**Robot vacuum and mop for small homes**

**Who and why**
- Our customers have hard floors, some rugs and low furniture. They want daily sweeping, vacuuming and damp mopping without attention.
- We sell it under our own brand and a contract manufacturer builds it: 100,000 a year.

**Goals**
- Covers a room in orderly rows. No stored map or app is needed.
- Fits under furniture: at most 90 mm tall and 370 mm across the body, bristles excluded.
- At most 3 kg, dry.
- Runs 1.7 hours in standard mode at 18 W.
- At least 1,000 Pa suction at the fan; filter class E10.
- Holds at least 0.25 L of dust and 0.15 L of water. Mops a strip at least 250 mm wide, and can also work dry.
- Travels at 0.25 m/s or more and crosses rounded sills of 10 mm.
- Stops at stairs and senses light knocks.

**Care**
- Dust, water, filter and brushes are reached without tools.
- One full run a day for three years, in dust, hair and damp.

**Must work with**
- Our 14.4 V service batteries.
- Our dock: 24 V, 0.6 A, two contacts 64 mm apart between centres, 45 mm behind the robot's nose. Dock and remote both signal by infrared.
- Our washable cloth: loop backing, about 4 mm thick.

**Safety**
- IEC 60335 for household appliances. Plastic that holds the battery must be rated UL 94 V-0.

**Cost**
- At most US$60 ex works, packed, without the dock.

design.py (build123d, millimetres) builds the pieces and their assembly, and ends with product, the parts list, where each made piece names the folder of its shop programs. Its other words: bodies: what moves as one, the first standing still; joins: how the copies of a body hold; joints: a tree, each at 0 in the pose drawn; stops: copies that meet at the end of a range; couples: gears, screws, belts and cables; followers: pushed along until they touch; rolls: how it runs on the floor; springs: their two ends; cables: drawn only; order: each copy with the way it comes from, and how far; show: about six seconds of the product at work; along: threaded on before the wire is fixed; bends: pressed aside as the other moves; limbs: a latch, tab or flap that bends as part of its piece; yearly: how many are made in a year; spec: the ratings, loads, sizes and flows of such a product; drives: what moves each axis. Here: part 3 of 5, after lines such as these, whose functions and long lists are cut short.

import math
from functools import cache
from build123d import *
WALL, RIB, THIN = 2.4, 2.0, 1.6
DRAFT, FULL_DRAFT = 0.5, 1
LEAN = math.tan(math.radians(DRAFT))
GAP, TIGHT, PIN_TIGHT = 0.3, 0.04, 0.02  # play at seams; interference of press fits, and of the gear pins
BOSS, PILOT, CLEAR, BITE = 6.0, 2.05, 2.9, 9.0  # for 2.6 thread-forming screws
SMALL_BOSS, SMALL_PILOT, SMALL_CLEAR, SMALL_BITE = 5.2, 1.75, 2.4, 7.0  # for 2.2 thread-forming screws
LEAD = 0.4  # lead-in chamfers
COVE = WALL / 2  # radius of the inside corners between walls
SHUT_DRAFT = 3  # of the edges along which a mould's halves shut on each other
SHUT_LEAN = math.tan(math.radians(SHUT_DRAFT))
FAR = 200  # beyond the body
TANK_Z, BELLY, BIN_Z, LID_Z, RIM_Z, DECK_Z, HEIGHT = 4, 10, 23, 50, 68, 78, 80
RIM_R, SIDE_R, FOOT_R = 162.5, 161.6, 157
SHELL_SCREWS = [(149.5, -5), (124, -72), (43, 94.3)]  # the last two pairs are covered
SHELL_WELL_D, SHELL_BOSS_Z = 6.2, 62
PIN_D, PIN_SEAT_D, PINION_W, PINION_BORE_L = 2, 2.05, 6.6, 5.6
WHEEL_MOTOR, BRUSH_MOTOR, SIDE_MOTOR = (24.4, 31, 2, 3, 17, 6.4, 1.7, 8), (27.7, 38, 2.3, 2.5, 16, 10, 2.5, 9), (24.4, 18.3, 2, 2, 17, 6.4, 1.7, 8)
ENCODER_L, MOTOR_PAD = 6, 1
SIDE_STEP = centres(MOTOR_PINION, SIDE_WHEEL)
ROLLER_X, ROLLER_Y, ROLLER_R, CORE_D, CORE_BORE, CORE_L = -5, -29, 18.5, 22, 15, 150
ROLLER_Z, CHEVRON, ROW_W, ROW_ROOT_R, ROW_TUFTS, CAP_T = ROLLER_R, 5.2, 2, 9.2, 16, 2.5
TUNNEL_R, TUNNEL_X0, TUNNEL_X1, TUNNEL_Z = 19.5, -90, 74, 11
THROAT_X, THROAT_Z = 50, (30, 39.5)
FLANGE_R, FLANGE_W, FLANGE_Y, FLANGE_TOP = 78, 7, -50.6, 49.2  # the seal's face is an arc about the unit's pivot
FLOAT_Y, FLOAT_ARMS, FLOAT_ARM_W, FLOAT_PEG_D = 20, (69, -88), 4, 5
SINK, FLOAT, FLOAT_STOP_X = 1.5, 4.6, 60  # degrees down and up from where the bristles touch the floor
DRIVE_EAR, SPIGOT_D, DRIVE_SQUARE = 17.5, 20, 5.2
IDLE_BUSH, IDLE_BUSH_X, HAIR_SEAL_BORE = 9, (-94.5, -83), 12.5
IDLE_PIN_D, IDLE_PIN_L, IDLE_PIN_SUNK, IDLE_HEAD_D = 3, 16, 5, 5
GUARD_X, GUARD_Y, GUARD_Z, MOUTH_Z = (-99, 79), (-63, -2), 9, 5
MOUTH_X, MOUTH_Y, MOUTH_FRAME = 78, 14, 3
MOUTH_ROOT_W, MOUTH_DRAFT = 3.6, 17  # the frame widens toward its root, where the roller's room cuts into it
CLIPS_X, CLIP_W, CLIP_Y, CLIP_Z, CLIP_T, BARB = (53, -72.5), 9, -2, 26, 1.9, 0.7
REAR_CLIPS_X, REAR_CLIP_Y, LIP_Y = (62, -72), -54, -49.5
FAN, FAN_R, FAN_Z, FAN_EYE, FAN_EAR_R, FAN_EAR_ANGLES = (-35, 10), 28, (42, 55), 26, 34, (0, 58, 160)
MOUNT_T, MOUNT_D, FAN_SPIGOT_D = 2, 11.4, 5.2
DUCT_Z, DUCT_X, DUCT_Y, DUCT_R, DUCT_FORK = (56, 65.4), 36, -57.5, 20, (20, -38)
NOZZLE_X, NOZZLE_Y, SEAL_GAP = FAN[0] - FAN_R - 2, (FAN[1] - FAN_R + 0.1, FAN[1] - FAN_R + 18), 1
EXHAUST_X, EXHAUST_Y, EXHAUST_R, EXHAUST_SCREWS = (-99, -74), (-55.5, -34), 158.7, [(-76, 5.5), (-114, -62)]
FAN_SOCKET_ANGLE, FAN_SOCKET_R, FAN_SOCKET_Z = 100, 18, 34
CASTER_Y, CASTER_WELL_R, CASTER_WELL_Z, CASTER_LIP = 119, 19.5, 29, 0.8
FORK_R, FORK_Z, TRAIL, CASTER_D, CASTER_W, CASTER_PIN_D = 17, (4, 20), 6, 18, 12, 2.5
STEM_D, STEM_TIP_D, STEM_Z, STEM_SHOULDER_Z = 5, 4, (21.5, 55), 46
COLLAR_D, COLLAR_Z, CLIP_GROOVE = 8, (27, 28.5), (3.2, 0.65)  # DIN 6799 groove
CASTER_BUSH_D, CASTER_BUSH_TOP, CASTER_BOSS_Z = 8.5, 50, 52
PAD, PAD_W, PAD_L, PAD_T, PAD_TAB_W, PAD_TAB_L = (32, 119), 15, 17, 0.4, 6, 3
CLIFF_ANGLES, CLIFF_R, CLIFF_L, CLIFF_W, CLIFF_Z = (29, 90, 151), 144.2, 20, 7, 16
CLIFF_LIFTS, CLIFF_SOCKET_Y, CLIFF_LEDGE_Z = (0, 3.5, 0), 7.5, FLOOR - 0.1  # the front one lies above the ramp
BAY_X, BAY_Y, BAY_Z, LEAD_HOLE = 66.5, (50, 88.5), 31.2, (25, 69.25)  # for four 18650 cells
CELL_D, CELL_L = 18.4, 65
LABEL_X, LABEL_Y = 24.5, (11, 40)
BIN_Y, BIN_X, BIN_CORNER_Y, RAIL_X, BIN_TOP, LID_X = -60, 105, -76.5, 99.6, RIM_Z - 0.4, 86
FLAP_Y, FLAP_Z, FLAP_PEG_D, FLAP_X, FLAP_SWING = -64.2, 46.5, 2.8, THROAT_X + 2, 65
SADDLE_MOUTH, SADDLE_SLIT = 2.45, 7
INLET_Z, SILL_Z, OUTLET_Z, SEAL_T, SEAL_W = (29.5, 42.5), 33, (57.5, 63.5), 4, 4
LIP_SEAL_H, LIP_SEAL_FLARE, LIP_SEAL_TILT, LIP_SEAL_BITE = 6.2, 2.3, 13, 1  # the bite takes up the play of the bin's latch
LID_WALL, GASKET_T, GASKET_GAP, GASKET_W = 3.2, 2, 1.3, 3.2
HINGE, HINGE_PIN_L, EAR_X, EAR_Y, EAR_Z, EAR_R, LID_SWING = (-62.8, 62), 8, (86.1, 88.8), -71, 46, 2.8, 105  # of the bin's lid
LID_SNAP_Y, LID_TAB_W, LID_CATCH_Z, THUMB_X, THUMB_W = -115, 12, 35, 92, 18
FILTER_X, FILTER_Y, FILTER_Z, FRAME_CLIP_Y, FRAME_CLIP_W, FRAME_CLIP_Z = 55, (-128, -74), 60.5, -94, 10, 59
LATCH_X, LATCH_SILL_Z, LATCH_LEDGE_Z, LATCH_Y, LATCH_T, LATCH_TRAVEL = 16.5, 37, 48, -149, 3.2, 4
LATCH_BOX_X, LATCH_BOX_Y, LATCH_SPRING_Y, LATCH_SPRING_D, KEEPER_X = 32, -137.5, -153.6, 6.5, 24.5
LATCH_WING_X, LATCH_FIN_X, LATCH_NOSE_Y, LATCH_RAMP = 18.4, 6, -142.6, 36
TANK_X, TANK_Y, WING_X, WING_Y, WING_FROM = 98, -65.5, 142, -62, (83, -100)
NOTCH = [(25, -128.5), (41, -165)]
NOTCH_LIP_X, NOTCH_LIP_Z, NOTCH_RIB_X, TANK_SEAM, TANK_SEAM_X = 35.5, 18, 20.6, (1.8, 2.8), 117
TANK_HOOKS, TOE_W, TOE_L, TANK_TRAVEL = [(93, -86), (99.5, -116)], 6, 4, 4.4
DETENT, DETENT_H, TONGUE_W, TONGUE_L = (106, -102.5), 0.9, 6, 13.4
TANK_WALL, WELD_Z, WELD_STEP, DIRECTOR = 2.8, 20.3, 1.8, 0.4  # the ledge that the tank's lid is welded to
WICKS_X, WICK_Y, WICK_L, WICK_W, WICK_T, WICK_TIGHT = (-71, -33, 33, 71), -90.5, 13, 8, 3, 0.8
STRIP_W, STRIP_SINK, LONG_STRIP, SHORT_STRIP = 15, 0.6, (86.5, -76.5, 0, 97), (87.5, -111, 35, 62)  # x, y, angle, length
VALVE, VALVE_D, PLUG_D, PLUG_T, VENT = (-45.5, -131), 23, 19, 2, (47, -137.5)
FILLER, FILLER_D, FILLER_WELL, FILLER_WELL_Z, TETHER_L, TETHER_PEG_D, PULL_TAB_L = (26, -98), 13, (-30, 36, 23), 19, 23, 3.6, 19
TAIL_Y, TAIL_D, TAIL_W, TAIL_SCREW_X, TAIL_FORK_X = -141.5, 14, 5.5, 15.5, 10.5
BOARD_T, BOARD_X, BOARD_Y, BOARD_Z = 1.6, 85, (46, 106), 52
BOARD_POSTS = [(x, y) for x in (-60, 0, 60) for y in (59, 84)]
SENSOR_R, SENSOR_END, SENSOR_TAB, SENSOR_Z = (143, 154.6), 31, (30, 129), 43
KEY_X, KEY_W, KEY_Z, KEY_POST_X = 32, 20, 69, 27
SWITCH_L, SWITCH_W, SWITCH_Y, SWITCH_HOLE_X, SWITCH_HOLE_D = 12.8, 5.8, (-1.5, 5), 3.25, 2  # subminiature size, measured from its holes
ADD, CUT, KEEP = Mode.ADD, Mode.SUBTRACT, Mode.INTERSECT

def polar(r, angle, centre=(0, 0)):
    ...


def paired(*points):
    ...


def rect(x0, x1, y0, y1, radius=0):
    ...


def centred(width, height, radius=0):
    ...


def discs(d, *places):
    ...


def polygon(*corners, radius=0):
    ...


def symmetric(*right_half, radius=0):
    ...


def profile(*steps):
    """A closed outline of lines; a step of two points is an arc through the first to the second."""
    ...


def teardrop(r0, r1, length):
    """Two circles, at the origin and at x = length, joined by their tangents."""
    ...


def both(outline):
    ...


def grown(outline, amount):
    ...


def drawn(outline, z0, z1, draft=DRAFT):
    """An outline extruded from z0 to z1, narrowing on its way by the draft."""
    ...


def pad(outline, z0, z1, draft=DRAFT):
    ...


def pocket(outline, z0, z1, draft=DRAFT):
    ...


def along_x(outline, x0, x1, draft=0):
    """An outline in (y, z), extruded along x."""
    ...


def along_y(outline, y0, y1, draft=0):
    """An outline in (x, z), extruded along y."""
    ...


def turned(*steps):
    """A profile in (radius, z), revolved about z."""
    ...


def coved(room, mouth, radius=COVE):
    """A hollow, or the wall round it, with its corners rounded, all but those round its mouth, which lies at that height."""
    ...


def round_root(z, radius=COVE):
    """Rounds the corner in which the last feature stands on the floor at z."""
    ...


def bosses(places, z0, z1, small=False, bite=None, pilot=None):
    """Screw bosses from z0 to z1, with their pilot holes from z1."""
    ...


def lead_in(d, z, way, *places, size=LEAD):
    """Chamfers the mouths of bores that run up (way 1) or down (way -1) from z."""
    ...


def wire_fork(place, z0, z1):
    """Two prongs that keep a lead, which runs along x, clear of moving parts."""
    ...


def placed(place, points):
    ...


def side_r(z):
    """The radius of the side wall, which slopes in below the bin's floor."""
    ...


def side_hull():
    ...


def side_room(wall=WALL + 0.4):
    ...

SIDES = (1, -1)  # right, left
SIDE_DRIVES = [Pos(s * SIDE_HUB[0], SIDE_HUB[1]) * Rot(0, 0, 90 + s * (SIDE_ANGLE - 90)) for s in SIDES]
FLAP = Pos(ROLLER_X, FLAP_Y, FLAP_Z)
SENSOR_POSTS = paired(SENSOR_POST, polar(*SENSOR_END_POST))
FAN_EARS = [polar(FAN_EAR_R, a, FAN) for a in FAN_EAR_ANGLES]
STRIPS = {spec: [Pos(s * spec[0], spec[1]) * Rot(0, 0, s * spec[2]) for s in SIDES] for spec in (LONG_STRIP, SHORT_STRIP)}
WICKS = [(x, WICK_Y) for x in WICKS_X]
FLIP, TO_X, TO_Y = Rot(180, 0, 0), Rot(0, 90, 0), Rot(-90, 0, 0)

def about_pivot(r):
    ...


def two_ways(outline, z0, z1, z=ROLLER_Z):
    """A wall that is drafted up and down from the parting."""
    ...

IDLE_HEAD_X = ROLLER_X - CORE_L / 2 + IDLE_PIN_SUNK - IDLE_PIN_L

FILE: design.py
def make_idle_bush():
    """The head of the roller's pin keeps it on."""
    length = IDLE_BUSH_X[1] - IDLE_BUSH_X[0]
    with BuildPart() as bush:
        pad(centred(IDLE_BUSH, IDLE_BUSH, 1.5), 0, length)
        pocket(discs(IDLE_PIN_D + 0.35), length, 0)
        pocket(discs(IDLE_HEAD_D + 0.6), length, IDLE_BUSH_X[1] - IDLE_HEAD_X - 0.4)
    return bush.part


def make_hair_seal():
    with BuildPart() as seal:
        pad(discs(CORE_D) - discs(HAIR_SEAL_BORE), 0, 1, 0)
    return seal.part


def barb_window(x, y, way):
    return drawn(rect(x - 3, x + 3, y - way * 0.35, y + way * 1.8), GUARD_Z - 2, CLIP_Z + 0.05)


def tab_gap(x):
    return drawn(rect(x - CLIP_W / 2 - 2.5, x + CLIP_W / 2 + 2.5, CLIP_Y + CLIP_T - 0.3, CLIP_Y + 5.2), GUARD_Z, CLIP_Z + 2)


def clip(x, y, way):
    """An upright spring arm whose barb faces the housing (way -1: rearward), over the window that forms the barb."""
    pad(rect(x - CLIP_W / 2, x + CLIP_W / 2, y, y - way * CLIP_T), TUNNEL_Z, CLIP_Z + 3.5)
    z = CLIP_Z + 0.05
    add(along_x(polygon((y - way * 0.5, z), (y + way * (BARB + 0.1), z), (y + way * (BARB + 0.1), z + 0.5), (y - way * 0.5, z + 3.4)), x - 2.5, x + 2.5))
    add(barb_window(x, y, way), mode=CUT)

@cache
def make_guard():
    x0, x1, y0, y1 = ROLLER_X - MOUTH_X, ROLLER_X + MOUTH_X, ROLLER_Y - MOUTH_Y, ROLLER_Y + MOUTH_Y
    with BuildPart() as guard:
        tongues = [rect(x - CLIP_W / 2 - 2, x + CLIP_W / 2 + 2, GUARD_Y[1] - 1, CLIP_Y + CLIP_T) for x in CLIPS_X]
        pad(rect(*GUARD_X, *GUARD_Y, 1.5) + tongues, GUARD_Z, TUNNEL_Z, 0)
        # Frame round the mouth, the skid behind the lip, and the cheek under the idle bush
        pad(rect(x0 - MOUTH_ROOT_W, x1 + MOUTH_ROOT_W, y0 - MOUTH_ROOT_W, y1 + MOUTH_ROOT_W, 2), GUARD_Z, MOUTH_Z, MOUTH_DRAFT)
        round_root(GUARD_Z, RIB / 2)
        skid = profile((GUARD_Y[0] + 0.5, GUARD_Z), ((GUARD_Y[0] + 5, GUARD_Z - 1.5), (LIP_Y - 3, GUARD_Z - 1.8)), (LIP_Y - 2.8, GUARD_Z))
        add(along_x(skid, x0 - MOUTH_FRAME, GUARD_X[1] - 0.5))
        add(along_x(profile((y0, GUARD_Z), ((ROLLER_Y, GUARD_Z - 1.8), (y1, GUARD_Z))), GUARD_X[0] + 0.5, x0 - MOUTH_FRAME + 1))
        pocket(rect(x0, x1, y0, y1), TUNNEL_Z, MOUTH_Z)
        add(along_x(discs(2 * ROLLER_R + 1, (ROLLER_Y, ROLLER_Z)), x0 + 0.1, x1 - 0.1) & drawn(centred(FAR * 2, FAR), MOUTH_Z + 0.8, TUNNEL_Z, 0), mode=CUT)
        add(along_x(discs(CORE_D + 1.2, (ROLLER_Y, ROLLER_Z)), x0 - 1.2, x1 + 1.2), mode=CUT)  # room for the hair seals
        pad(rect(ROLLER_X - 1.2, ROLLER_X + 1.2, y0 - 1, y1 + 1), MOUTH_Z, MOUTH_Z + 1.5, 0)
        add(along_x(Pos(LIP_Y, GUARD_Z) * symmetric((1, 0), (1.5, RIB)), x0, x1), mode=CUT)  # dovetail for the lip
        pocket(rect(TUNNEL_X1 + RIB - 0.4, FAR, ROLLER_Y - 11, ROLLER_Y + 11), TUNNEL_Z, MOUTH_Z)
        pocket(rect(x1 - 1, FAR, ROLLER_Y - 7.5, ROLLER_Y + 7.5), TUNNEL_Z, ROLLER_Z - SPIGOT_D / 2 - GAP, 0)
        # Rest and end stop for the idle bush
        pad(rect(IDLE_BUSH_X[0] - 1, IDLE_BUSH_X[0] + 2, ROLLER_Y - 4, ROLLER_Y + 4), TUNNEL_Z, ROLLER_Z - IDLE_BUSH / 2 - 0.05)
        pad(rect(IDLE_BUSH_X[0] - 2.4, IDLE_BUSH_X[0] - 0.1, ROLLER_Y - 4.2, ROLLER_Y + 4.2), TUNNEL_Z, ROLLER_Z + 2)
        for x in CLIPS_X:
            clip(x, CLIP_Y, -1)
            # A nail pulls the tab down by its lip: that bends the arm off its ledge and draws the guard out
            top, low = CLIP_Z + 3.5, BELLY + 0.5
            tab = Pos(CLIP_Y, 0) * polygon((0.5, top), (0.5, top - 1.5), (4.6, top - 1.5), (4.6, low), (9.6, low), (9.6, low + THIN), (7, low + THIN), (6.7, top))
            add(along_x(tab, x - CLIP_W, x + CLIP_W) & drawn(Pos(x, 0) * centred(CLIP_W - 0.2, 30), BELLY, top + 1))
            add(tab_gap(x), mode=CUT)
        for x in REAR_CLIPS_X:
            clip(x, REAR_CLIP_Y, 1)
    return guard.part


LIP_L = 2 * MOUTH_X - 0.4
LIP_SECTION = [(-1.52, 2), (-1.02, 0), (-2.4, 0), (-2.4, -1.4), (1.9, -7.4), (2.9, -7), (1, -1.4), (2.4, -1.2), (2.4, 0), (1.02, 0), (1.52, 2)]


def make_guard_lip():
    with BuildPart() as lip:
        with BuildSketch(Plane.YZ):
            add(polygon(*LIP_SECTION))
        extrude(amount=LIP_L / 2, both=True)
    return lip.part


# ---- Air ducts

def duct_outline(inset=0.0, mouth_y=DUCT_Y):
    (x, y), r = FAN, DUCT_R - inset
    return profile((-DUCT_X - THIN + inset, mouth_y), (DUCT_X + THIN - inset, mouth_y), (DUCT_X + THIN - inset, DUCT_Y + 8 - inset / 2),
                   polar(r, 45, FAN), ((x, y + r), polar(r, 195, FAN)), (-DUCT_X - THIN + inset, DUCT_Y + 8))


def make_duct():
    z0, z1 = DUCT_Z
    with BuildSketch() as way:
        add(duct_outline(THIN + 0.1, DUCT_Y - 2))
        fillet(way.vertices(), COVE)
    with BuildPart() as channel:
        pad(way.sketch, z0 + THIN, z1, -FULL_DRAFT)
        fillet(channel.edges().group_by(Axis.Z)[0], THIN / 2)
    with BuildPart() as duct:
        arms = [Pos(*FAN) * Rot(0, 0, a) * Pos(DUCT_R - 5, 0) * teardrop(6, 4, FAN_EAR_R - DUCT_R + 5) for a in FAN_EAR_ANGLES]
        pad(duct_outline() + arms, z0, z0 + THIN, 0)
        add(drawn(duct_outline(), z0 + THIN, z1, FULL_DRAFT) - channel.part)
        pad(discs(BOSS + 1, *FAN_EARS), z0, FAN_Z[1], 0)
        pocket(discs(FAN_EYE, FAN) + discs(CLEAR, *FAN_EARS), z0 + THIN, FAN_Z[1], 0)
    return duct.part


def make_duct_cover():
    with BuildPart() as cover:
        pad(duct_outline(), DUCT_Z[1], DUCT_Z[1] + THIN, 0)
        pad(duct_outline(THIN + 0.2, DUCT_Y + 3) - duct_outline(THIN + 1.3, DUCT_Y), DUCT_Z[1], DUCT_Z[1] - 1.2, 0)
        wire_fork(Pos(*DUCT_FORK) * Rot(0, 0, -60), DUCT_Z[1] + THIN, RIM_Z + 2.6)
    return cover.part


def exhaust_way(inset=0.0):
    """From the blower's nozzle, between the brush unit and the left wheel, to the side wall; both ends run on past the duct."""
    (x0, x1), (y0, y1), (near, far) = EXHAUST_X, EXHAUST_Y, NOZZLE_Y
    way = polygon((FAN[0], far), (FAN[0], near), (x1, near), (x1, y0 + 8), (x1 - 8, y0), (-120, y0), (-FAR, y0 - 34), (-FAR, y1 + 15), (-128, y1), (x0, y1),
                  (x0, far - 10), (x0 + 10, far))
    return grown(way, -inset) if inset else way


def exhaust_outline(inset=0.0):
    return rect(-FAR, NOZZLE_X - SEAL_GAP - inset, -FAR, FAR) & discs(2 * (EXHAUST_R - inset))


def exhaust_arch(wall=0.0):
    """The room that the brush unit takes when it is lifted."""
    centre = polar(FLOAT_Y - ROLLER_Y, 180 - FLOAT, (FLOAT_Y, ROLLER_Z))
    return along_x(discs(2 * (TUNNEL_R + RIB + 0.5 + wall), centre), -FAR, 0) & drawn(rect(TUNNEL_X0 - RIB - 2 - wall, 0, -FAR, 0), FAN_Z[0], FAN_Z[1])


EXHAUST_TOP = FAN_Z[1] - THIN


def make_exhaust_duct():
    z, plan = FAN_Z[0], exhaust_way() & exhaust_outline()
    with BuildPart() as duct:
        ears = [Pos(*place) * Rot(0, 0, a) * teardrop(3.5, 3.5, 7) for place, a in zip(EXHAUST_SCREWS, (-90, 90))]
        pad(plan + ears - discs(CLEAR, *EXHAUST_SCREWS), z, z + THIN, 0)
        channel = coved(drawn(exhaust_way(THIN + 0.1), z + THIN, EXHAUST_TOP, -FULL_DRAFT), EXHAUST_TOP, THIN / 2)
        add(drawn(plan, z + THIN, EXHAUST_TOP, FULL_DRAFT) - channel)
        add(exhaust_arch(THIN) & drawn(exhaust_way(0.5) & exhaust_outline(), z, EXHAUST_TOP, 0))
        add(exhaust_arch(), mode=CUT)
    return duct.part


def make_exhaust_cover():
    with BuildPart() as cover:
        pad(exhaust_way() & exhaust_outline(), EXHAUST_TOP, FAN_Z[1], 0)
        pad((exhaust_way(THIN + 0.2) - exhaust_way(THIN + 1.3)) & exhaust_outline(9), EXHAUST_TOP, EXHAUST_TOP - 1.2, 0)
    return cover.part


def flat_piece(outline, thickness):
    with BuildPart() as piece:
        extrude(outline, amount=thickness, dir=(0, 0, 1))
    return piece.part


FAN_SEAL_T, FAN_SEAL_D, MOUNT_HOLE_D = 1.5, FAN_EYE + 10, FAN_SPIGOT_D + 0.1


def make_blower_seal():
    return flat_piece(discs(FAN_SEAL_D) - discs(FAN_EYE), FAN_SEAL_T)


NOZZLE_SIZE = (NOZZLE_Y[1] - NOZZLE_Y[0], FAN_Z[1] - FAN_Z[0])


def make_exhaust_seal():
    return flat_piece(centred(*NOZZLE_SIZE, 0.5) - centred(*(size - 2 * THIN for size in NOZZLE_SIZE), 0.5), FAN_SEAL_T)


def make_blower_mount():
    return flat_piece(discs(MOUNT_D) - discs(MOUNT_HOLE_D), MOUNT_T)


# ---- Caster and charging pads

def caster_arch(wall):
    r, half = CASTER_D / 2 + 0.7 + wall, CASTER_W / 2 + 0.4 + wall
    side = profile((-TRAIL - r - 0.2, 0), (-TRAIL + r + 0.2, 0), (-TRAIL + r, CASTER_D / 2), ((-TRAIL, CASTER_D / 2 + r), (-TRAIL - r, CASTER_D / 2)))
    return along_x(side, -FORK_R, FORK_R) & drawn(centred(2 * half + 0.2, 4 * FORK_R), 0, 2 * FORK_Z[1])


def fork_pin_hole(reach=FORK_R + 1):
    return along_x(discs(CASTER_PIN_D - TIGHT, (-TRAIL, CASTER_D / 2)), -reach, reach)


def make_caster_fork():
    z0, z1 = FORK_Z
    bowl = turned((0, z0), (8.5, z0), ((14.6, 9), (FORK_R, z1 - 3)), (FORK_R + 0.1, z1), (0, z1))
    with BuildPart() as fork:
        add(bowl)
        add(turned((0, z0 + RIB), (8, z0 + RIB), ((13, 10.2), (FORK_R - RIB, z1 - 3)), (FORK_R - RIB + 0.1, z1), (0, z1)), mode=CUT)
        add(caster_arch(THIN) & (bowl + drawn(discs(2 * FORK_R - 2), z1, z1 + 2, 0)))
        add(drawn(rect(-FORK_R, FORK_R, -TRAIL - 2.3, -TRAIL + 2.3), z0, CASTER_D / 2 + 2.6) & bowl)
        pad(discs(STEM_D + 4), z1 - 6, COLLAR_Z[0])
        add([caster_arch(0), fork_pin_hole()], mode=CUT)
        pocket(discs(STEM_D - 0.06), COLLAR_Z[0], STEM_Z[0] - GAP, 0)
        lead_in(STEM_D - 0.06, COLLAR_Z[0], -1)
    return fork.part


def roller(d, end_d, width, pin_d):
    """A barrel-shaped roller, cored from both sides."""
    with BuildPart() as wheel:
        add(turned((0, -width / 2), (end_d / 2, -width / 2), ((d / 2, 0), (end_d / 2, width / 2)), (0, width / 2)))
        for side in SIDES:
            pocket(discs(end_d - 3.2) - discs(pin_d + 3.2), side * width / 2, side * 1)
        pocket(discs(pin_d + 0.15), -width / 2, width / 2, 0)
    return wheel.part


def make_caster_roller():
    return roller(CASTER_D, CASTER_D - 3.5, CASTER_W, CASTER_PIN_D)


def make_tank_roller():
    return roller(TAIL_D, TAIL_D - 1.5, TAIL_W, PIN_D)


GROOVE_Z = CASTER_BOSS_Z + GAP
STEM_PROFILE = [(0, STEM_Z[0]), (STEM_D / 2, STEM_Z[0]), (STEM_D / 2, COLLAR_Z[0]), (COLLAR_D / 2, COLLAR_Z[0]), (COLLAR_D / 2, COLLAR_Z[1]), (STEM_D / 2, COLLAR_Z[1]),
                (STEM_D / 2, STEM_SHOULDER_Z), (STEM_TIP_D / 2, STEM_SHOULDER_Z), (STEM_TIP_D / 2, STEM_Z[1] - LEAD), (STEM_TIP_D / 2 - LEAD, STEM_Z[1]), (0, STEM_Z[1])]


def make_caster_stem():
    """Its small shoulder carries the nose; collar and clip run free."""
    with BuildPart() as stem:
        add(turned(*STEM_PROFILE))
        pocket(discs(STEM_D) - discs(CLIP_GROOVE[0]), GROOVE_Z, GROOVE_Z + CLIP_GROOVE[1], 0)
    return stem.part


def caster_bush_bore():
    r = STEM_D / 2 + 0.25
    return turned((0, CASTER_WELL_Z), (r + LEAD, CASTER_WELL_Z), (r, CASTER_WELL_Z + LEAD), (r - 0.17, STEM_SHOULDER_Z), (0, STEM_SHOULDER_Z))


def make_caster_bush():
    """A long acetal bearing for the stem"""
    with BuildPart() as bush:
        pad(discs(CASTER_BUSH_D), CASTER_WELL_Z, CASTER_BUSH_TOP)
        chamfer(bush.edges().sort_by(Axis.Z)[-1], LEAD)
        add(caster_bush_bore(), mode=CUT)
        pocket(discs(STEM_TIP_D + 0.15), STEM_SHOULDER_Z, CASTER_BUSH_TOP, 0)
    return bush.part


PAD_GRIP = WALL - PAD_T  # the floor's thickness under a pad


def charging_pad(folded):
    """The plate lies on z = 0; a tab rises at each end and is folded over the chassis' floor."""
    y, top = PAD_L / 2 + 0.4, PAD_GRIP + 2 * PAD_T
    with BuildPart() as plate:
        pad(centred(PAD_W, PAD_L - 0.8, 2), 0, PAD_T, 0)
        with BuildSketch(Plane.YZ) as section:
            height = top if folded else top + PAD_TAB_L - 1.5 * PAD_T
            add(rect(-y, y, 0, height))
            fillet([v for v in section.vertices() if folded or v.Y < 1], 2 * PAD_T)
            add(rect(-y + PAD_T, y - PAD_T, PAD_T, top - PAD_T if folded else height + 2, PAD_T), mode=CUT)
            add(rect(-y + PAD_TAB_L, y - PAD_TAB_L, 1, height + 1), mode=CUT)
        extrude(amount=PAD_TAB_W / 2, both=True)
    return plate.part


def make_charging_pad():
    return charging_pad(True)


def make_label():
    return flat_piece(centred(2 * LABEL_X, LABEL_Y[1] - LABEL_Y[0], 1.5), 0.2)


# ---- Dust bin and latch

def bin_plan(x=BIN_X - GAP, y=BIN_Y):
    corner_y = BIN_CORNER_Y - GAP * 1.5
    return symmetric((x, y), (x, corner_y + BIN_X - x - GAP), (FAR, corner_y + BIN_X - FAR - GAP))


def chamber(inset):
    """The dust chamber's plan, without its round back."""
    return rect(-LID_X + inset, LID_X - inset, -FAR, BIN_Y - inset) - rect(-LATCH_BOX_X + WALL - inset, LATCH_BOX_X - WALL + inset, -FAR, LATCH_BOX_Y - WALL + inset)


def deck_outline(play=0.0):
    """The filter frame lies in a rebate of the chamber's rim."""
    inset = 1.6 + play
    return chamber(inset) & discs(2 * (side_r(LID_Z) - inset + 0.1))


def bin_inlet(y=BIN_Y + 1):
    """Its floor rises to a sill, behind which the dirt stays."""
    low = INLET_Z[0] - 1
    ramp = polygon((BIN_Y - GAP, low), (BIN_Y - GAP, INLET_Z[0]), (BIN_Y - RIB, SILL_Z), (BIN_Y - 4, SILL_Z + 0.05), (BIN_Y - 4, low))
    return along_y(rect(ROLLER_X - THROAT_X, ROLLER_X + THROAT_X, *INLET_Z, 2), y, BIN_Y - 3) - along_x(ramp, -FAR, FAR)


def bin_windows(top=LID_CATCH_Z):
    """Open the floor under the lid's catches and the hinge's ears, and chamfer its edge over the rails."""
    edge = Pos(BIN_Y, BIN_Z) * polygon((0, 0), (0, 1.2), (-1.2, 0))
    beside, spread = drawn(both(rect(LID_X - 0.8, FAR, -FAR, 0)), BIN_Z, LID_Z), GAP + (EAR_Z - BIN_Z) * SHUT_LEAN
    return [drawn(both(rect(LID_X - 3, LID_X + 2, LID_SNAP_Y - 3.6, LID_SNAP_Y + 3.6)), BIN_Z, top, SHUT_DRAFT) & beside,
            drawn(both(rect(LID_X - 3, EAR_X[1] + spread, EAR_Y - spread, BIN_Y + spread)), BIN_Z, EAR_Z, SHUT_DRAFT) & beside,
            *(along_x(edge, side * (RAIL_X - 2.6), side * (BIN_X + 1)) for side in SIDES)]


def hinge_holes(d, x0, x1):
    return [along_x(discs(d, HINGE), side * x0, side * x1) for side in SIDES]


def tab_windows(x1=LID_X + RIB):
    plan = rect(LID_SNAP_Y - 4, LID_SNAP_Y + 4, LID_CATCH_Z + 0.2, LID_CATCH_Z + 5.5)
    return [along_x(plan, side * (LID_X - 0.5), side * x1) for side in SIDES]


def across(y, width, x0, x1):
    """The plan of a feature on both side walls of the dust chamber."""
    return both(rect(LID_X + x0, LID_X + x1, y - width / 2, y + width / 2))


@cache
def make_bin():
    floor, pocket_x = BIN_Z + WALL, LATCH_BOX_X - WALL
    with BuildPart() as tub:
        pad(bin_plan(), BIN_Z, BIN_TOP)
        add(side_hull(), mode=KEEP)
        pocket(rect(-LID_X - 0.2, LID_X + 0.2, -FAR, 0), BIN_TOP, LID_Z)
        r = side_r(LID_Z)
        add(turned((r - 0.2, LID_Z - 0.1), (r + 0.2, LID_Z - 0.9), (r + 0.2, LID_Z + 0.7)), mode=CUT)  # the lid's seam runs on over the wings
        # Dust chamber, the two open wings beside it, and the latch's pocket
        x, corner_x = LID_X - 0.6, BIN_X - 2 * WALL
        wing = polygon((x, 0), (BIN_X + 5, 0), (BIN_X + 5, BIN_CORNER_Y), (corner_x, BIN_CORNER_Y), (FAR, BIN_CORNER_Y + corner_x - FAR), (x, -FAR))
        for plan, top in ((chamber(WALL + 0.2), LID_Z), (both(wing), BIN_TOP), (rect(-pocket_x, pocket_x, -FAR, LATCH_BOX_Y - WALL), LID_Z)):
            add(coved(drawn(plan, top, floor) & side_room(), top), mode=CUT)
        # The filter frame's rebate is longer at the back, where the frame swings out
        for y in (0, -GAP):
            pocket(Pos(0, y) * deck_outline(), LID_Z, LID_Z - RIB, 0)
        pocket(across(FRAME_CLIP_Y - 0.4, FRAME_CLIP_W + 1.2, -3, 1), LID_Z, LID_Z - RIB, 0)
        pocket(rect(-LATCH_X, LATCH_X, -FAR, LATCH_Y - 5), LID_Z, LATCH_SILL_Z)
        # Guides, stops and spring seat of the latch, and bosses for its keeper and the roller's bracket
        for y in (LATCH_Y - 0.1 - RIB, LATCH_Y + LATCH_T + 0.1):
            pad(both(rect(LATCH_X - 0.2, KEEPER_X - 2, y, y + RIB)), floor, LID_Z)
        pad(both(rect(KEEPER_X - 4, KEEPER_X - 2.1, LATCH_Y - 1, LATCH_Y + LATCH_T + 1)), floor, LID_Z)
        pad(both(rect(LATCH_X, LATCH_X + THIN, LATCH_Y - 1, LATCH_Y + LATCH_T + 1)), floor, LATCH_SILL_Z + 1 - LATCH_TRAVEL)
        bosses(paired((KEEPER_X, LATCH_Y + LATCH_T / 2)), floor, LID_Z, small=True)
        pad(discs(LATCH_SPRING_D - 1.6, (0, LATCH_SPRING_Y)), floor, floor + 3, 0)
        pad(discs(SMALL_BOSS, *paired((TAIL_SCREW_X, TAIL_Y))), floor, BIN_Z + SMALL_BITE + 1.5)
        pocket(discs(SMALL_PILOT, *paired((TAIL_SCREW_X, TAIL_Y))), BIN_Z, BIN_Z + SMALL_BITE)
        # A lip closes the tank's notch, and two ribs flank the roller's bracket
        add((side_hull() & drawn(rect(-NOTCH_LIP_X, NOTCH_LIP_X, -FAR, TAIL_Y), BIN_Z, NOTCH_LIP_Z)) - drawn(discs(2 * (SIDE_R - 3)), NOTCH_LIP_Z, BIN_Z))
        pad(both(rect(NOTCH_RIB_X - THIN / 2, NOTCH_RIB_X + THIN / 2, -FAR, TAIL_Y + 7)) & discs(2 * (SIDE_R - 2)), BIN_Z, BIN_Z - 2.8, 0)
        # Slots for the tank's hooks, and the spring tongues behind which its ridges click
        for x, y in paired(*TANK_HOOKS):
            pocket(rect(x - TOE_W / 2 - GAP, x + TOE_W / 2 + GAP, y, y + WALL + TANK_TRAVEL), floor, BIN_Z, 0)
        for place in paired(DETENT):
            with Locations(place):
                tongue = rect(-TONGUE_W / 2, TONGUE_W / 2, 1.1, 1.1 + TONGUE_L)
                pocket(rect(-TONGUE_W / 2 - 1.2, TONGUE_W / 2 + 1.2, -2, 1.1 + TONGUE_L) - tongue, floor + COVE, BIN_Z, 0)
                pocket(tongue, floor, BIN_Z + THIN, 0)
        # Split saddles, into which the flap's pegs snap
        half, mouth, top = FLAP_PEG_D / 2 + 0.05, SADDLE_MOUTH / 2, LID_Z - RIB - FLAP_Z
        pad(Pos(ROLLER_X, 0) * both(rect(FLAP_X + 0.2, FLAP_X + 0.2 + RIB, FLAP_Y - half - THIN, BIN_Y - 1)), floor, LID_Z - RIB)
        seat = discs(2 * half) + symmetric((mouth, 0), (mouth, top - 0.5), (half, top))
        add(FLAP * along_x(seat, -FLAP_X - 4, FLAP_X + 4), mode=CUT)
        pocket(Pos(ROLLER_X, FLAP_Y) * centred(2 * FLAP_X + 8, THIN), FLAP_Z, FLAP_Z - SADDLE_SLIT)
        # Ears of the lid's hinge; catches for its tabs, sloped underneath so that a firm pull opens it
        y, z = HINGE
        ear = profile((BIN_Y + 1, EAR_Z), (y + EAR_R, z), (polar(EAR_R, 80, HINGE), polar(EAR_R, 160, HINGE)), (EAR_Y - 1, EAR_Z + 2), (EAR_Y - 1, EAR_Z))
        add(drawn(both(rect(*EAR_X, EAR_Y, BIN_Y - 0.2)), EAR_Z, BIN_TOP) & along_x(ear, -FAR, FAR))
        pad(both(rect(LID_X - 1, LID_X + 1, EAR_Y + 1, BIN_Y - 0.4)), EAR_Z, LID_Z)
        catch = Pos(LID_X, LID_CATCH_Z) * polygon((-1, 0), (-0.3, 0), (0.7, 0.85), (0.7, 1.3), (-1, 5.5))
        add(along_y(both(catch), LID_SNAP_Y - 2.7, LID_SNAP_Y + 2.7))
        add([bin_inlet(), *bin_windows(), *hinge_holes(PIN_D + 0.2, LID_X, FAR)], mode=CUT)
    return tub.part


def make_flap():
    """Hangs behind the inlet and keeps the dirt in when the fan stops; it lies flat, its pegs on the x axis."""
    r, edge = FLAP_PEG_D / 2, SILL_Z - 0.8 - FLAP_Z
    with BuildPart() as flap:
        pad(rect(-FLAP_X, FLAP_X, edge, 0), 0, -r, 0)
        pad(rect(-FLAP_X, FLAP_X, edge, edge + 2.2), 0, 6)  # the rib's weight swings it shut
        round_root(0, r / 2)
        add(along_x(discs(FLAP_PEG_D), -FLAP_X - 3, FLAP_X + 3))
    return flap.part


def lid_outlet(y=BIN_Y + 1):
    return along_y(rect(-DUCT_X, DUCT_X, *OUTLET_Z, 1.5), y, BIN_Y - 4)


@cache
def lid_rooms():
    """The clean-air room, the latch's room and the leaning edges of its notch, the rebate that squeezes the gasket, and the relief on which the front edge swings."""
    top, inner = BIN_TOP - RIB, turned((0, LID_Z - 1), (side_r(LID_Z - 1) - LID_WALL, LID_Z - 1), (side_r(RIM_Z) - LID_WALL, RIM_Z), (0, RIM_Z))
    x, r = LATCH_BOX_X - WALL, side_r(top) - LID_WALL + 0.1
    rooms = [coved(drawn(plan, LID_Z, top) & inner, LID_Z) for plan in (chamber(LID_WALL), rect(-x, x, -FAR, LATCH_BOX_Y - WALL + 0.2))]
    notch = drawn(discs(2 * r), top, LID_Z, -SHUT_DRAFT) & drawn(rect(-LATCH_X - 1, LATCH_X + 1, -FAR, LATCH_Y), LID_Z, top)
    return [*rooms, notch,
            drawn(deck_outline(), LID_Z, LID_Z + GASKET_GAP, 0), along_x(polygon((HINGE[0] - 1, LID_Z), (BIN_Y, LID_Z), (BIN_Y, LID_Z + 0.4)), -LID_X, LID_X)]


def latch_way(x, back, nose):
    """The notch through which the latch's plate and its two fins slide."""
    return rect(-x, x, -FAR - 1, LATCH_Y + LATCH_T + back) + rect(-LATCH_FIN_X - 1.5, LATCH_FIN_X + 1.5, LATCH_Y, LATCH_NOSE_Y + nose)


HINGE_PIN_X = EAR_X[1] - HINGE_PIN_L


@cache
def make_bin_lid():
    with BuildPart() as lid:
        pad(rect(-LID_X + 0.2, LID_X - 0.2, -FAR, BIN_Y - 0.2) - latch_way(LATCH_X, 0.6, -0.1), LID_Z + 0.05, BIN_TOP)
        add(side_hull(), mode=KEEP)
        add(lid_rooms(), mode=CUT)
        # A bevel marks the seam at the back
        r = side_r(LID_Z)
        add(turned((r - 0.6, LID_Z), (r + 0.2, LID_Z), (r + 0.2, LID_Z + 0.8)), mode=CUT)
        # Ribs guide the latch's wings and fins, and hold the filter down
        roof = BIN_TOP - RIB
        pad(both(rect(LATCH_X + 0.2, LATCH_X + 0.2 + RIB, 2.8 - SIDE_R, LATCH_Y - 0.1)), roof, LID_Z + 3)
        pad(both(rect(LATCH_FIN_X - 1, LATCH_FIN_X + 1, LATCH_NOSE_Y + 0.05, LATCH_BOX_Y - 1)), roof, roof - LATCH_TRAVEL - THIN)
        pad(both(rect(FILTER_X / 2 - 0.7, FILTER_X / 2 + 0.7, *FILTER_Y)), roof, FILTER_Z + 0.05)
        # Bosses for the hinge pins, and lugs that stop the open lid on the ears
        y, z = HINGE
        pad(both(rect(HINGE_PIN_X - 1.4, LID_X - 2, y - WALL, y + 1)), roof, z - WALL)
        lug = rect(y - 5, y + WALL, z + EAR_R + 0.4, BIN_TOP)
        add([along_x(lug, side * (LID_X - 1), side * EAR_X[1]) for side in SIDES])
        # Tabs snap over the bin's catches, under ledges for the thumbs; pads take the filter frame's clips
        pad(across(LID_SNAP_Y, LID_TAB_W, -1, 1.5), LID_Z + 0.05, LID_Z + 4)
        pad(across(LID_SNAP_Y, LID_TAB_W, -0.1, 1.5), LID_Z + 0.05, LID_CATCH_Z - 2.5)
        ledge = Pos(0, LID_SNAP_Y + 3) * polygon((LID_X - 1, -THUMB_W / 2), (THUMB_X, 2 - THUMB_W / 2), (THUMB_X, THUMB_W / 2 - 2), (LID_X - 1, THUMB_W / 2))
        add(drawn(both(ledge), BIN_TOP, roof - 1, 0) - along_y(symmetric((THUMB_X, roof - 1), (THUMB_X, roof + 0.2), (LID_X - 1, roof - 0.4)), -FAR, 0))
        pad(across(FRAME_CLIP_Y, FRAME_CLIP_W - 2, -1, 0.6), LID_Z + 0.05, FRAME_CLIP_Z, 0)
        add([lid_outlet(), *tab_windows(), *hinge_holes(PIN_D - TIGHT, HINGE_PIN_X, FAR)], mode=CUT)
    return lid.part


def filter_outline(play=0.0):
    return rect(-FILTER_X - play, FILTER_X + play, FILTER_Y[0] - play, FILTER_Y[1] + play, 3 + play)


FOAM_T, MESH_T, FILTER_PANES = 3, 0.5, (3, 2)


def frame_windows():
    z0, z1 = LID_Z - RIB, FRAME_CLIP_Z + 0.05
    return drawn(across(FRAME_CLIP_Y, 6.4, -0.8, 2), z0, z1, SHUT_DRAFT) & drawn(across(FRAME_CLIP_Y, FRAME_CLIP_W, -2, 1), z0, z1)


def make_filter_frame():
    """It is clipped under the lid and swings up with it, so that the filter stays in while the bin is emptied."""
    with BuildPart() as frame:
        pad(deck_outline(GAP) + across(FRAME_CLIP_Y, FRAME_CLIP_W, -3, WALL), LID_Z - RIB, LID_Z, 0)
        pad(across(FRAME_CLIP_Y, FRAME_CLIP_W, WALL - THIN, WALL), LID_Z, FRAME_CLIP_Z + 3.5)
        barb = Pos(LID_X, FRAME_CLIP_Z + 0.05) * polygon((1.3, 0), (0, 0), (0, 0.5), (1.3, 3.4))
        add(along_y(both(barb), FRAME_CLIP_Y - 2.5, FRAME_CLIP_Y + 2.5))
        add(frame_windows(), mode=CUT)
        pad(filter_outline(THIN + 0.1), LID_Z, FILTER_Z - 1)
        round_root(LID_Z, THIN / 2)
        pocket(filter_outline(0.1), LID_Z, FILTER_Z, -DRAFT)
        width, length = (2 * FILTER_X - 4) / FILTER_PANES[0], (FILTER_Y[1] - FILTER_Y[0] - 4) / FILTER_PANES[1]
        with Locations((0, sum(FILTER_Y) / 2)):
            with GridLocations(width, length, *FILTER_PANES):
                pocket(centred(width - 2.4, length - 2.4, 1.5), LID_Z, LID_Z - RIB, 0)
    return frame.part


def make_filter_mesh():
    return flat_piece(filter_outline(), MESH_T)


def make_filter_foam():
    return flat_piece(filter_outline(), FOAM_T)


def make_lid_gasket():
    return flat_piece(deck_outline(GAP) - deck_outline(GAP + GASKET_W), GASKET_T)


INLET_SIZE, OUTLET_SIZE = (2 * THROAT_X, INLET_Z[1] - INLET_Z[0]), (2 * DUCT_X, OUTLET_Z[1] - OUTLET_Z[0])


def round_inlet(margin):
    return centred(INLET_SIZE[0] + 2 * margin, INLET_SIZE[1] + 2 * margin, 2 + margin)


THROAT_SEAL = Pos(ROLLER_X, BIN_Y - 0.1, sum(INLET_Z) / 2) * TO_Y


def lip_cone(margin):
    with BuildPart() as cone:
        loft([Pos(0, 0, 0.8) * round_inlet(margin), Pos(0, 0, LIP_SEAL_H) * Rot(-LIP_SEAL_TILT, 0, 0) * round_inlet(margin + LIP_SEAL_FLARE)], ruled=True)
    return cone.part


def lip_seal_rooms():
    """The seal's inside, and the arc to which its lip is trimmed."""
    return [drawn(round_inlet(0.1), 0, 0.8, 0) + lip_cone(1.2), THROAT_SEAL.inverse() * about_pivot(FLANGE_R - LIP_SEAL_BITE)]


def make_throat_seal():
    """A soft flared lip that follows the flange's arc: it is bent by the same amount however the unit floats, and bears with under 2 N."""
    with BuildPart() as seal:
        pad(round_inlet(2.1), 0, 0.8, 0)
        add(lip_cone(2.1))
        add(lip_seal_rooms(), mode=CUT)
    return seal.part


def make_duct_seal():
    width, height = OUTLET_SIZE
    return flat_piece(centred(width + 2 * SEAL_W + 0.1, height + 2 * SEAL_W + 0.1, 2) - centred(width, height, 1.5), SEAL_T)


LATCH_TOP = RIM_Z + LATCH_TRAVEL - 0.5


def make_latch():
    x, back, low = LATCH_X - GAP, LATCH_Y + LATCH_T, LATCH_SILL_Z + 1
    z = LATCH_LEDGE_Z - RIB
    with BuildPart() as latch:
        fins = both(rect(LATCH_FIN_X - 1, LATCH_FIN_X + 1, back - 1, LATCH_NOSE_Y))
        two_ways(rect(-x, x, LATCH_Y, back) + fins, low, LATCH_TOP, z)
        # Wings run on the lid's ribs, and shoulders stop under the keeper
        two_ways(rect(-LATCH_WING_X, LATCH_WING_X, LATCH_Y, back), low, BIN_TOP - RIB - 0.5, z)
        two_ways(rect(-KEEPER_X + 4.2, KEEPER_X - 4.2, LATCH_Y, back), low, LID_Z, z)
        # The hook's lead-in runs out over the fins
        crest = (LATCH_Y + 0.8, LATCH_TOP)
        add(along_x(polygon(crest, polar(9, -LATCH_RAMP, crest), polar(9, 0, crest)), -LATCH_X, LATCH_X), mode=CUT)
        pocket(both(rect(x - 7, LATCH_X, LATCH_Y - 1, back + 1)), LATCH_TOP, BIN_TOP - 0.5)
        # Finger ledge with a raised edge and an apron
        ledge = rect(-x, x, -FAR, LATCH_Y + 1) & discs(2 * (side_r(LATCH_LEDGE_Z) - 0.3))
        edge = ledge - discs(2 * (side_r(LATCH_LEDGE_Z) - 0.3 - RIB))
        pad(ledge, z, LATCH_LEDGE_Z, 0)
        pad(edge, LATCH_LEDGE_Z, LATCH_LEDGE_Z + 1.2, 0)
        pad(edge, z, LATCH_SILL_Z + LATCH_TRAVEL + 0.5)
        pad(discs(LATCH_SPRING_D - 1.6, (0, LATCH_SPRING_Y)), z, z - 3, 0)  # spring seat
    return latch.part


def make_latch_keeper():
    x, y = KEEPER_X + 3, LATCH_Y + LATCH_T / 2
    with BuildPart() as keeper:
        pad(rect(-x, x, y - 4, y + 7.2, 1.5) - latch_way(LATCH_WING_X + GAP, GAP, GAP), LID_Z, LID_Z + THIN, 0)
        pocket(discs(SMALL_CLEAR, *paired((KEEPER_X, y))), LID_Z, LID_Z + THIN, 0)
    return keeper.part


# ---- Water tank

def tank_notch():
    with BuildSketch() as outline:
        add(symmetric(*NOTCH))
        fillet(outline.vertices().group_by(Axis.Y)[-1], 4)
    return outline.sketch


def tank_plan(r=SIDE_R + 1, inset=0.0):
    """The tank's plan between the chassis' rails and horns."""
    corner_y, slant = BIN_CORNER_Y - 1, BIN_CORNER_Y + BIN_X - 2 * GAP
    plan = (symmetric((TANK_X, TANK_Y), (TANK_X, corner_y), (slant - corner_y, corner_y), (FAR, slant - FAR)) & discs(2 * r)) - tank_notch()
    return grown(plan, -inset) if inset else plan


def weld_outline(inset):
    return tank_plan(side_r(WELD_Z), inset)


TANK_TOP, TANK_FLOOR = BIN_Z - GAP, TANK_Z + WALL


@cache
def tank_hollows():
    """Seats of the wicks and the air valve, the vent, and the seam along the back."""
    wicks = [drawn(Pos(*p) * centred(WICK_L, WICK_W, WICK_W / 2 - 0.05), TANK_Z, TANK_Z + WICK_T - 0.4, 0) for p in WICKS]
    (outer, inner), angle = TANK_SEAM, math.degrees(math.acos(TANK_SEAM_X / FOOT_R))
    seam = (tank_plan(FOOT_R, outer) - tank_plan(FOOT_R, inner)) & symmetric((0, 0), polar(2 * FAR, -angle))
    seam += both(Rot(0, 0, -angle) * rect(FOOT_R - inner - 0.05, FOOT_R + 1, -0.5, 0.5))
    return [*wicks, drawn(discs(VALVE_D, VALVE), TANK_Z, TANK_Z + PLUG_T + 0.2, 0), drawn(discs(4, VENT), TANK_Z, TANK_TOP - 6), drawn(seam, TANK_Z, TANK_Z + 0.5, 0)]

@cache
def make_tank():
    top = TANK_TOP - DIRECTOR
    with BuildPart() as tank:
        pad(tank_plan(), TANK_Z, top)
        # Wings carry the mop's floor out under the chassis
        wings = [rect(x, math.copysign(WING_X, x), -FAR / 2 - 10, WING_Y, 4) for x in WING_FROM] + [rect(-TANK_X - 10, TANK_X + 10, -FAR / 2, TANK_Y)]
        pad(wings[0] + wings[1:], TANK_Z, TANK_FLOOR, 0)
        rim = both(discs(2 * FAR) - discs(2 * (FOOT_R - THIN)) & rect(BIN_X, WING_X - 1, -FAR / 2 - 5, WING_Y - 6)) + both(rect(RAIL_X + 2, WING_X - 4, WING_Y - 1 - RIB, WING_Y - 1))
        pad(rim, TANK_FLOOR, BELLY - GAP - DIRECTOR)  # it rises as the lid's weld melts
        add(side_hull(), mode=KEEP)
        add(coved(drawn(tank_plan(inset=TANK_WALL), WELD_Z, TANK_FLOOR) & side_room(TANK_WALL), WELD_Z, TANK_WALL / 2), mode=CUT)
        pocket(weld_outline(WELD_STEP), top, WELD_Z, 0)
        # Cups for the wicks, the air valve's neck and the vent pipe
        with Locations(*WICKS):
            pad(centred(WICK_L + 4, WICK_W + 4, WICK_W / 2 + 1.9), TANK_FLOOR, TANK_Z + WICK_T + 1.2, 0)
        pad(discs(VALVE_D + 3.4, VALVE), TANK_FLOOR, TANK_Z + PLUG_T + 2.4, 0)
        pad(discs(7.4, VENT), TANK_FLOOR, TANK_TOP - 4.4)
        add(tank_hollows(), mode=CUT)
        pocket(discs(1.5, *WICKS) + discs(FILLER_D, VALVE), TANK_Z, TANK_Z + WICK_T + 1.5, 0)
        pocket(discs(1, VENT), TANK_TOP - 4.4, TANK_TOP - 6, 0)
        pad(Sketch([rect(x - 0.8, x + 0.8, -118, -75).face() for x in (-52, 0, 52)]), TANK_FLOOR, FILLER_WELL_Z - RIB - 0.6)  # baffles
        for (_, _, _, length), places in STRIPS.items():
            for place in places:
                pocket(place * centred(length + 0.6, STRIP_W + 0.6), TANK_Z, TANK_Z + STRIP_SINK, 0)
    return tank.part


PLUG_Z, TETHER = FILLER_WELL_Z + 1.2, (FILLER[0] - TETHER_L, FILLER[1])


def filler_well(wall=0.0):
    """The plug lies in it, and a fingertip finds room under the end of its tab."""
    x0, x1, width = FILLER_WELL
    return drawn(Pos(*FILLER) * rect(x0 - wall, x1 + wall, -width / 2 - wall, width / 2 + wall, width / 2 - 2 + wall), TANK_TOP, FILLER_WELL_Z - wall)


def hook_throats():
    """The room under each hook's toe, with its lead-in and the channel that runs on to the lid's edge."""
    z, end = BIN_Z + WALL + 0.05, -FAR / 3
    side = polygon((0, TANK_TOP), (0, z), (1 - TOE_L, z + 0.03), (-TOE_L, z + 0.6), (end, z + 2), (end, TANK_TOP + end * LEAN))
    throat = along_x(side, -TOE_W, TOE_W) & along_y(rect(-TOE_W / 2 - 0.1, TOE_W / 2 + 0.1, 0, HEIGHT), 0, end, -DRAFT)
    return [Pos(*place) * throat for place in paired(*TANK_HOOKS)]


def make_tank_lid():
    """Drawn as moulded: it stands on its energy director, and sinks flush with the rim as this melts."""
    with BuildPart() as lid:
        pad(weld_outline(WELD_STEP + 0.1), TANK_TOP, WELD_Z + DIRECTOR, 0)
        pad(weld_outline(WELD_STEP + 0.15) - weld_outline(WELD_STEP + 1.05), WELD_Z + DIRECTOR, WELD_Z, 35)
        add(filler_well(RIB))
        add(filler_well(), mode=CUT)
        pad(discs(PLUG_D - 2, FILLER) + discs(TETHER_PEG_D + 2, TETHER), FILLER_WELL_Z, PLUG_Z, 0)
        pad(discs(TETHER_PEG_D, TETHER), PLUG_Z, TANK_TOP - 0.1, 0)
        pocket(discs(FILLER_D, FILLER), PLUG_Z, FILLER_WELL_Z - RIB)
        lead_in(FILLER_D, PLUG_Z, -1, FILLER)
        # The tank is pushed up with its hooks through the bin's floor and slid back until its ridges click
        with Locations(*paired(*TANK_HOOKS)):
            pad(rect(-TOE_W / 2, TOE_W / 2, -TOE_L, WALL), TANK_TOP, BIN_Z + 2 * WALL)
        add(hook_throats(), mode=CUT)
        crest = Pos(DETENT[1], TANK_TOP) * symmetric((DETENT_H + 0.4, 0), (0.4, DETENT_H))
        add([along_x(crest, x - TONGUE_W / 2 + 0.5, x + TONGUE_W / 2 - 0.5) for x, _ in paired(DETENT)])
    return lid.part


def make_filler_plug():
    """Its hollow neck is squeezed in the filler, and a bead snaps in under it; a tether's eye is stretched onto the lid's peg."""
    neck, end = FILLER_D / 2 + 0.2, FILLER_WELL_Z - RIB - PLUG_Z
    with BuildPart() as plug:
        tab, eye = rect(0, PULL_TAB_L, -5, 5, 3), discs(TETHER_PEG_D + 4.4, (-TETHER_L, 0))
        pad(discs(PLUG_D) + tab + rect(-TETHER_L, 0, -2, 2) + eye - discs(TETHER_PEG_D - 0.5, (-TETHER_L, 0)), 0, PLUG_T, 0)
        add(turned((neck, 0), (neck - 0.05, end - 0.05), (neck + 0.25, end - 0.4), (neck + 0.25, end - 0.8), (neck - 0.9, end - 2.2), (neck - 1.8, end - 2.2), (neck - 2, 0)))
    return plug.part


def make_air_valve():
    """It is snapped in for good. Its thin centre bows in as the tank drains, and lets air through a slit, which is not drawn"""
    r, neck, bead_z = VALVE_D / 2 - 2 * GAP, FILLER_D / 2 + 0.35, PLUG_T + WALL
    with BuildPart() as valve:
        add(turned((0.7, 0.2), (7, 0.2), (7.3, 0.8), (8, 0.8), (8.3, 0.2), (r, 0.2), (r, PLUG_T + 0.2), (neck, PLUG_T + 0.2), (neck, bead_z),
                   (neck + 0.4, bead_z + 0.3), (neck + 0.4, bead_z + 0.9), (neck - 1.1, 7.5), (neck - 2.4, 7.5), (neck - 2.6, 3), (0, 3), (0, 1.6), (0.7, 1.6)))
    return valve.part


def make_wick():
    return flat_piece(centred(WICK_L + WICK_TIGHT, WICK_W + WICK_TIGHT, WICK_W / 2 + 0.3), WICK_T)


def bracket_pin_hole(reach=TAIL_FORK_X + 1):
    return along_x(discs(PIN_D - TIGHT, (0, TAIL_D / 2)), -reach, reach)


def make_roller_bracket():
    base, inner, low = BIN_Z - RIB, TAIL_W / 2 + GAP, TAIL_D / 2 - 2.6
    with BuildPart() as bracket:
        pad(centred(2 * TAIL_SCREW_X + 8, 14, 3), base, BIN_Z, 0)
        pad(centred(2 * TAIL_FORK_X, 9, 1), base, low)
        pad(both(rect(TAIL_FORK_X - THIN, TAIL_FORK_X + 0.05, 3, NOTCH[0][1] - TAIL_Y - 0.6)), BIN_Z, low + 1)  # webs toward the tank
        pocket(centred(2 * inner, 20), low, base - 5)
        pocket(both(rect(inner + THIN, TAIL_FORK_X - 2.4, -2.6, 2.6)), low, base)
        pocket(centred(2 * inner - 2, 5.2), base - 5, base)
        pocket(centred(2 * inner + 2 * THIN + 1, PIN_D + 0.3), low, TAIL_D / 2 + PIN_D / 2 + 0.1)
        add(bracket_pin_hole(), mode=CUT)
        pocket(discs(SMALL_CLEAR, *paired((TAIL_SCREW_X, 0))), base, BIN_Z, 0)
    return bracket.part


# ---- Boards

def board(outline, screws, clear, wells=()):
    with BuildPart() as plate:
        with BuildSketch():
            add(outline)
            add(discs(clear, *screws), mode=CUT)
            if wells:
                add(discs(WELL_HOLE_D, *wells), mode=CUT)
        extrude(amount=BOARD_T)
    return plate.part


WELL_HOLE_D = SHELL_WELL_D + 5
KEY_POSTS = paired((KEY_POST_X, 0))


def make_main_board():
    return board(rect(-BOARD_X, BOARD_X, *BOARD_Y), BOARD_POSTS, CLEAR, paired(SHELL_SCREWS[2]))


def sensor_outline():
    """An arc behind the shell's skirt, with a tab for its socket and a bay round each side motor."""
    (r0, r1), (x, y) = SENSOR_R, SENSOR_TAB
    with BuildSketch() as outline:
        add(profile(polar(r0, SENSOR_END), polar(r1, SENSOR_END), ((0, r1), polar(r1, 180 - SENSOR_END)), polar(r0, 180 - SENSOR_END), ((0, r0), polar(r0, SENSOR_END))))
        add(rect(-x, x, y, r0 + 4, 2))
        fillet([v for v in outline.vertices() if abs(abs(v.X) - x) < 0.01 and v.Y > y + 3], 1)
        add(discs(SIDE_MOTOR[0] + 2, *(placed(drive, [(3 * SIDE_STEP, 0)])[0] for drive in SIDE_DRIVES)), mode=CUT)
    return outline.sketch


def make_sensor_board():
    return board(sensor_outline(), SENSOR_POSTS, CLEAR)


def make_button_board():
    return board(centred(2 * KEY_X, KEY_W), KEY_POSTS, SMALL_CLEAR)


# ---- Bought parts

@cache
def make_screw(d, length, pointed=True):
    head_d, head_h = (1.9 * d, 0.83 * d) if pointed else {2: (4, 1.6), 2.5: (5, 2.1), 3: (5.6, 2.4)}[d]
    tip_r, tip_l = (0.1 * d, 0.8 * d) if pointed else (0.38 * d, 0.12 * d)
    with BuildPart() as screw:
        add(turned((0, -length), (tip_r, -length), (d / 2, tip_l - length), (d / 2, 0), (head_d / 2, 0), (head_d / 2, head_h / 2), (head_d / 3, head_h), (0, head_h)))
        pocket(centred(d, d / 4) + centred(d / 4, d), head_h, head_h / 2, 0)
    return screw.part


@cache
def make_pin(d, length):
    with BuildPart() as pin:
        Cylinder(d / 2, length, align=(Align.CENTER, Align.CENTER, Align.MIN))
        chamfer(pin.edges().filter_by(GeomType.CIRCLE), d / 10)
    return pin.part


def make_roller_pin():
    with BuildPart() as pin:
        add(make_pin(IDLE_PIN_D, IDLE_PIN_L))
        pad(discs(IDLE_HEAD_D), IDLE_PIN_L, IDLE_PIN_L + 1.2, 0)
    return pin.part


def make_ring(outer, inner, width):
    return flat_piece(discs(outer) - discs(inner), width)


def make_e_clip():
    return flat_piece(discs(7) - discs(CLIP_GROOVE[0]) - rect(0, 4, -1.3, 1.3), 0.6)


def make_motor(motor, encoder=False):
    """The can; its face lies on z = 0, the shaft points to +z."""
    d, length, shaft, screw, spacing, boss_d, boss_h, _ = motor
    with BuildPart() as can:
        pad(discs(d), 0, -length, 0)
        fillet(can.edges().filter_by(GeomType.CIRCLE), 0.6)
        pad(discs(boss_d), 0, boss_h, 0)
        if encoder:
            pad(discs(d - 2), -length, -length - THIN, 0)
            pad(rect(-10.5, -6.5, -7, 7), -length - THIN, -length - ENCODER_L, 0)  # keyed six-way socket
        else:
            pad(discs(8), -length, -length - 1.5, 0)
            pad(both(rect(d / 2 - 4, d / 2 - 3.5, -1.2, 1.2)), -length, -length - 2.5, 0)  # solder tags
        pocket(discs(d - 7), -5, 2 - length, 0)
        pocket(discs(shaft + 0.06), boss_h, -length - ENCODER_L if encoder else -length + 1, 0)
        pocket(discs(screw, (0, spacing / 2), (0, -spacing / 2)), 0, -4.5, 0)
    return can.part


def make_rotor(motor, encoder=False):
    d, length, shaft = motor[:3]
    with BuildPart() as rotor:
        pad(discs(shaft), motor[7], -length - ENCODER_L + 1 if encoder else -length + 1.1, 0)
        pad(discs(d - 8), -5.1, 2.1 - length, 0)  # armature
        if encoder:
            pad(discs(11), -length - THIN - 0.2, -length - ENCODER_L + 1, 0)  # magnet disc
    return rotor.part


def make_blower():
    (z0, z1), x, (y0, y1) = FAN_Z, NOZZLE_X - FAN[0], (y - FAN[1] for y in NOZZLE_Y)
    with BuildPart() as blower:
        pad(discs(2 * FAN_R) + rect(x, 0, y0, y1), z0, z1, 0)
        ears = [Rot(0, 0, a) * Pos(FAN_R - 4, 0) * teardrop(6.5, 5.5, FAN_EAR_R - FAN_R + 4) for a in FAN_EAR_ANGLES]
        pad(ears[0] + ears[1:] - discs(FAN_SPIGOT_D + GAP, *(polar(FAN_EAR_R, a) for a in FAN_EAR_ANGLES)), z1 - RIB, z1, 0)
        pad(discs(27), z0, z0 - 16, 0)
        socket = Rot(0, 0, FAN_SOCKET_ANGLE) * Pos(FAN_SOCKET_R, 0, FAN_SOCKET_Z)  # keyed, four ways
        add(socket * along_x(centred(8, 4), 0, -6))
        add(socket * along_x(centred(6.6, 2.6), 0, -3), mode=CUT)
        pocket(discs(2 * FAN_R - 3) + rect(x - 1, 0, y0 + 1.5, y1 - 1.5), z0 + 1.5, z1 - 1.5, 0)
        pocket(discs(FAN_EYE), z1 - 1.5, z1, 0)
        pocket(discs(3.06), z0 + 1.5, z0 - 14, 0)
    return blower.part


def make_impeller():
    z0, z1 = FAN_Z[0] + 1.7, FAN_Z[1] - 1.9
    with BuildPart() as impeller:
        pad(discs(2 * FAN_R - 8), z0, z0 + 1.2, 0)
        pad(discs(8), z0, z0 + 5, 0)
        pad(discs(3), z0, FAN_Z[0] - 13.9, 0)
        with PolarLocations(0, 9):
            pad(profile((11, 0), ((17, 3.3), (21, 10.4)), (21.8, 9.8), ((17.8, 2.7), (11.2, -1))), z0, z1, 0)
    return impeller.part


def make_battery():
    with BuildPart() as pack:
        with BuildSketch(Plane.YZ):
            with GridLocations(CELL_D, 0, 2, 1):
                Circle(CELL_D / 2 + 0.2)
            add(rect(-CELL_D / 2, CELL_D / 2, -4, CELL_D / 2 + 0.1))  # protection board under the sleeve
        extrude(amount=CELL_L + 0.8, both=True)
        fillet(pack.edges().filter_by(Axis.X, reverse=True), 0.8)  # the sleeve is shrunk round the cells' ends
        with Locations((LEAD_HOLE[0], 0)):  # keyed socket, JST XH of five ways
            pad(centred(15, 5.8), CELL_D / 2, CELL_D / 2 + 7, 0)
            pocket(centred(13.4, 4.2), CELL_D / 2 + 7, CELL_D / 2 + 2, 0)
    return pack.part


def make_cliff_sensor():
    with BuildPart() as sensor:
        pad(centred(CLIFF_W, CLIFF_L), BELLY + 1, CLIFF_Z, 0)
        pad(centred(CLIFF_W - 0.4, CLIFF_L + 3), CLIFF_Z, CLIFF_Z + 1.5, 0)
        with GridLocations(0, CLIFF_L / 2 - 1, 1, 2):
            pocket(centred(CLIFF_W - 2, 7, 1), BELLY + 1, BELLY + 2, 0)
        with Locations((0, CLIFF_SOCKET_Y)):  # keyed socket of four ways
            pad(centred(CLIFF_W - 0.6, 3.4), CLIFF_Z + 1.5, CLIFF_Z + 5.5, 0)
            pocket(centred(CLIFF_W - 1.6, 2.2), CLIFF_Z + 5.5, CLIFF_Z + 2.5, 0)
        # A snap tab at each end
        with GridLocations(0, CLIFF_L - 2, 1, 2):
            pocket(centred(CLIFF_W, 0.8), BELLY + 1, CLIFF_Z, 0)
        barb = Pos(CLIFF_L / 2, BELLY + 1) * polygon((-0.2, 0), (0, 0), (0.6, 0.9), (0.6, 1.2), (-0.2, 1.2))
        add(along_x(both(barb), -2, 2))
    return sensor.part


SWITCH_ROOT = Pos(-SWITCH_L / 2 + 0.8, SWITCH_Y[1] + 0.3, SWITCH_W / 2)
LEVER_L, LEVER_FREE, LEVER_PRESSED = 13.5, 14, 0  # it changes over at 7 degrees, 6.9 from the holes; the bumper presses its tip 1.5 further, dropped arms and the latched bin 0.9
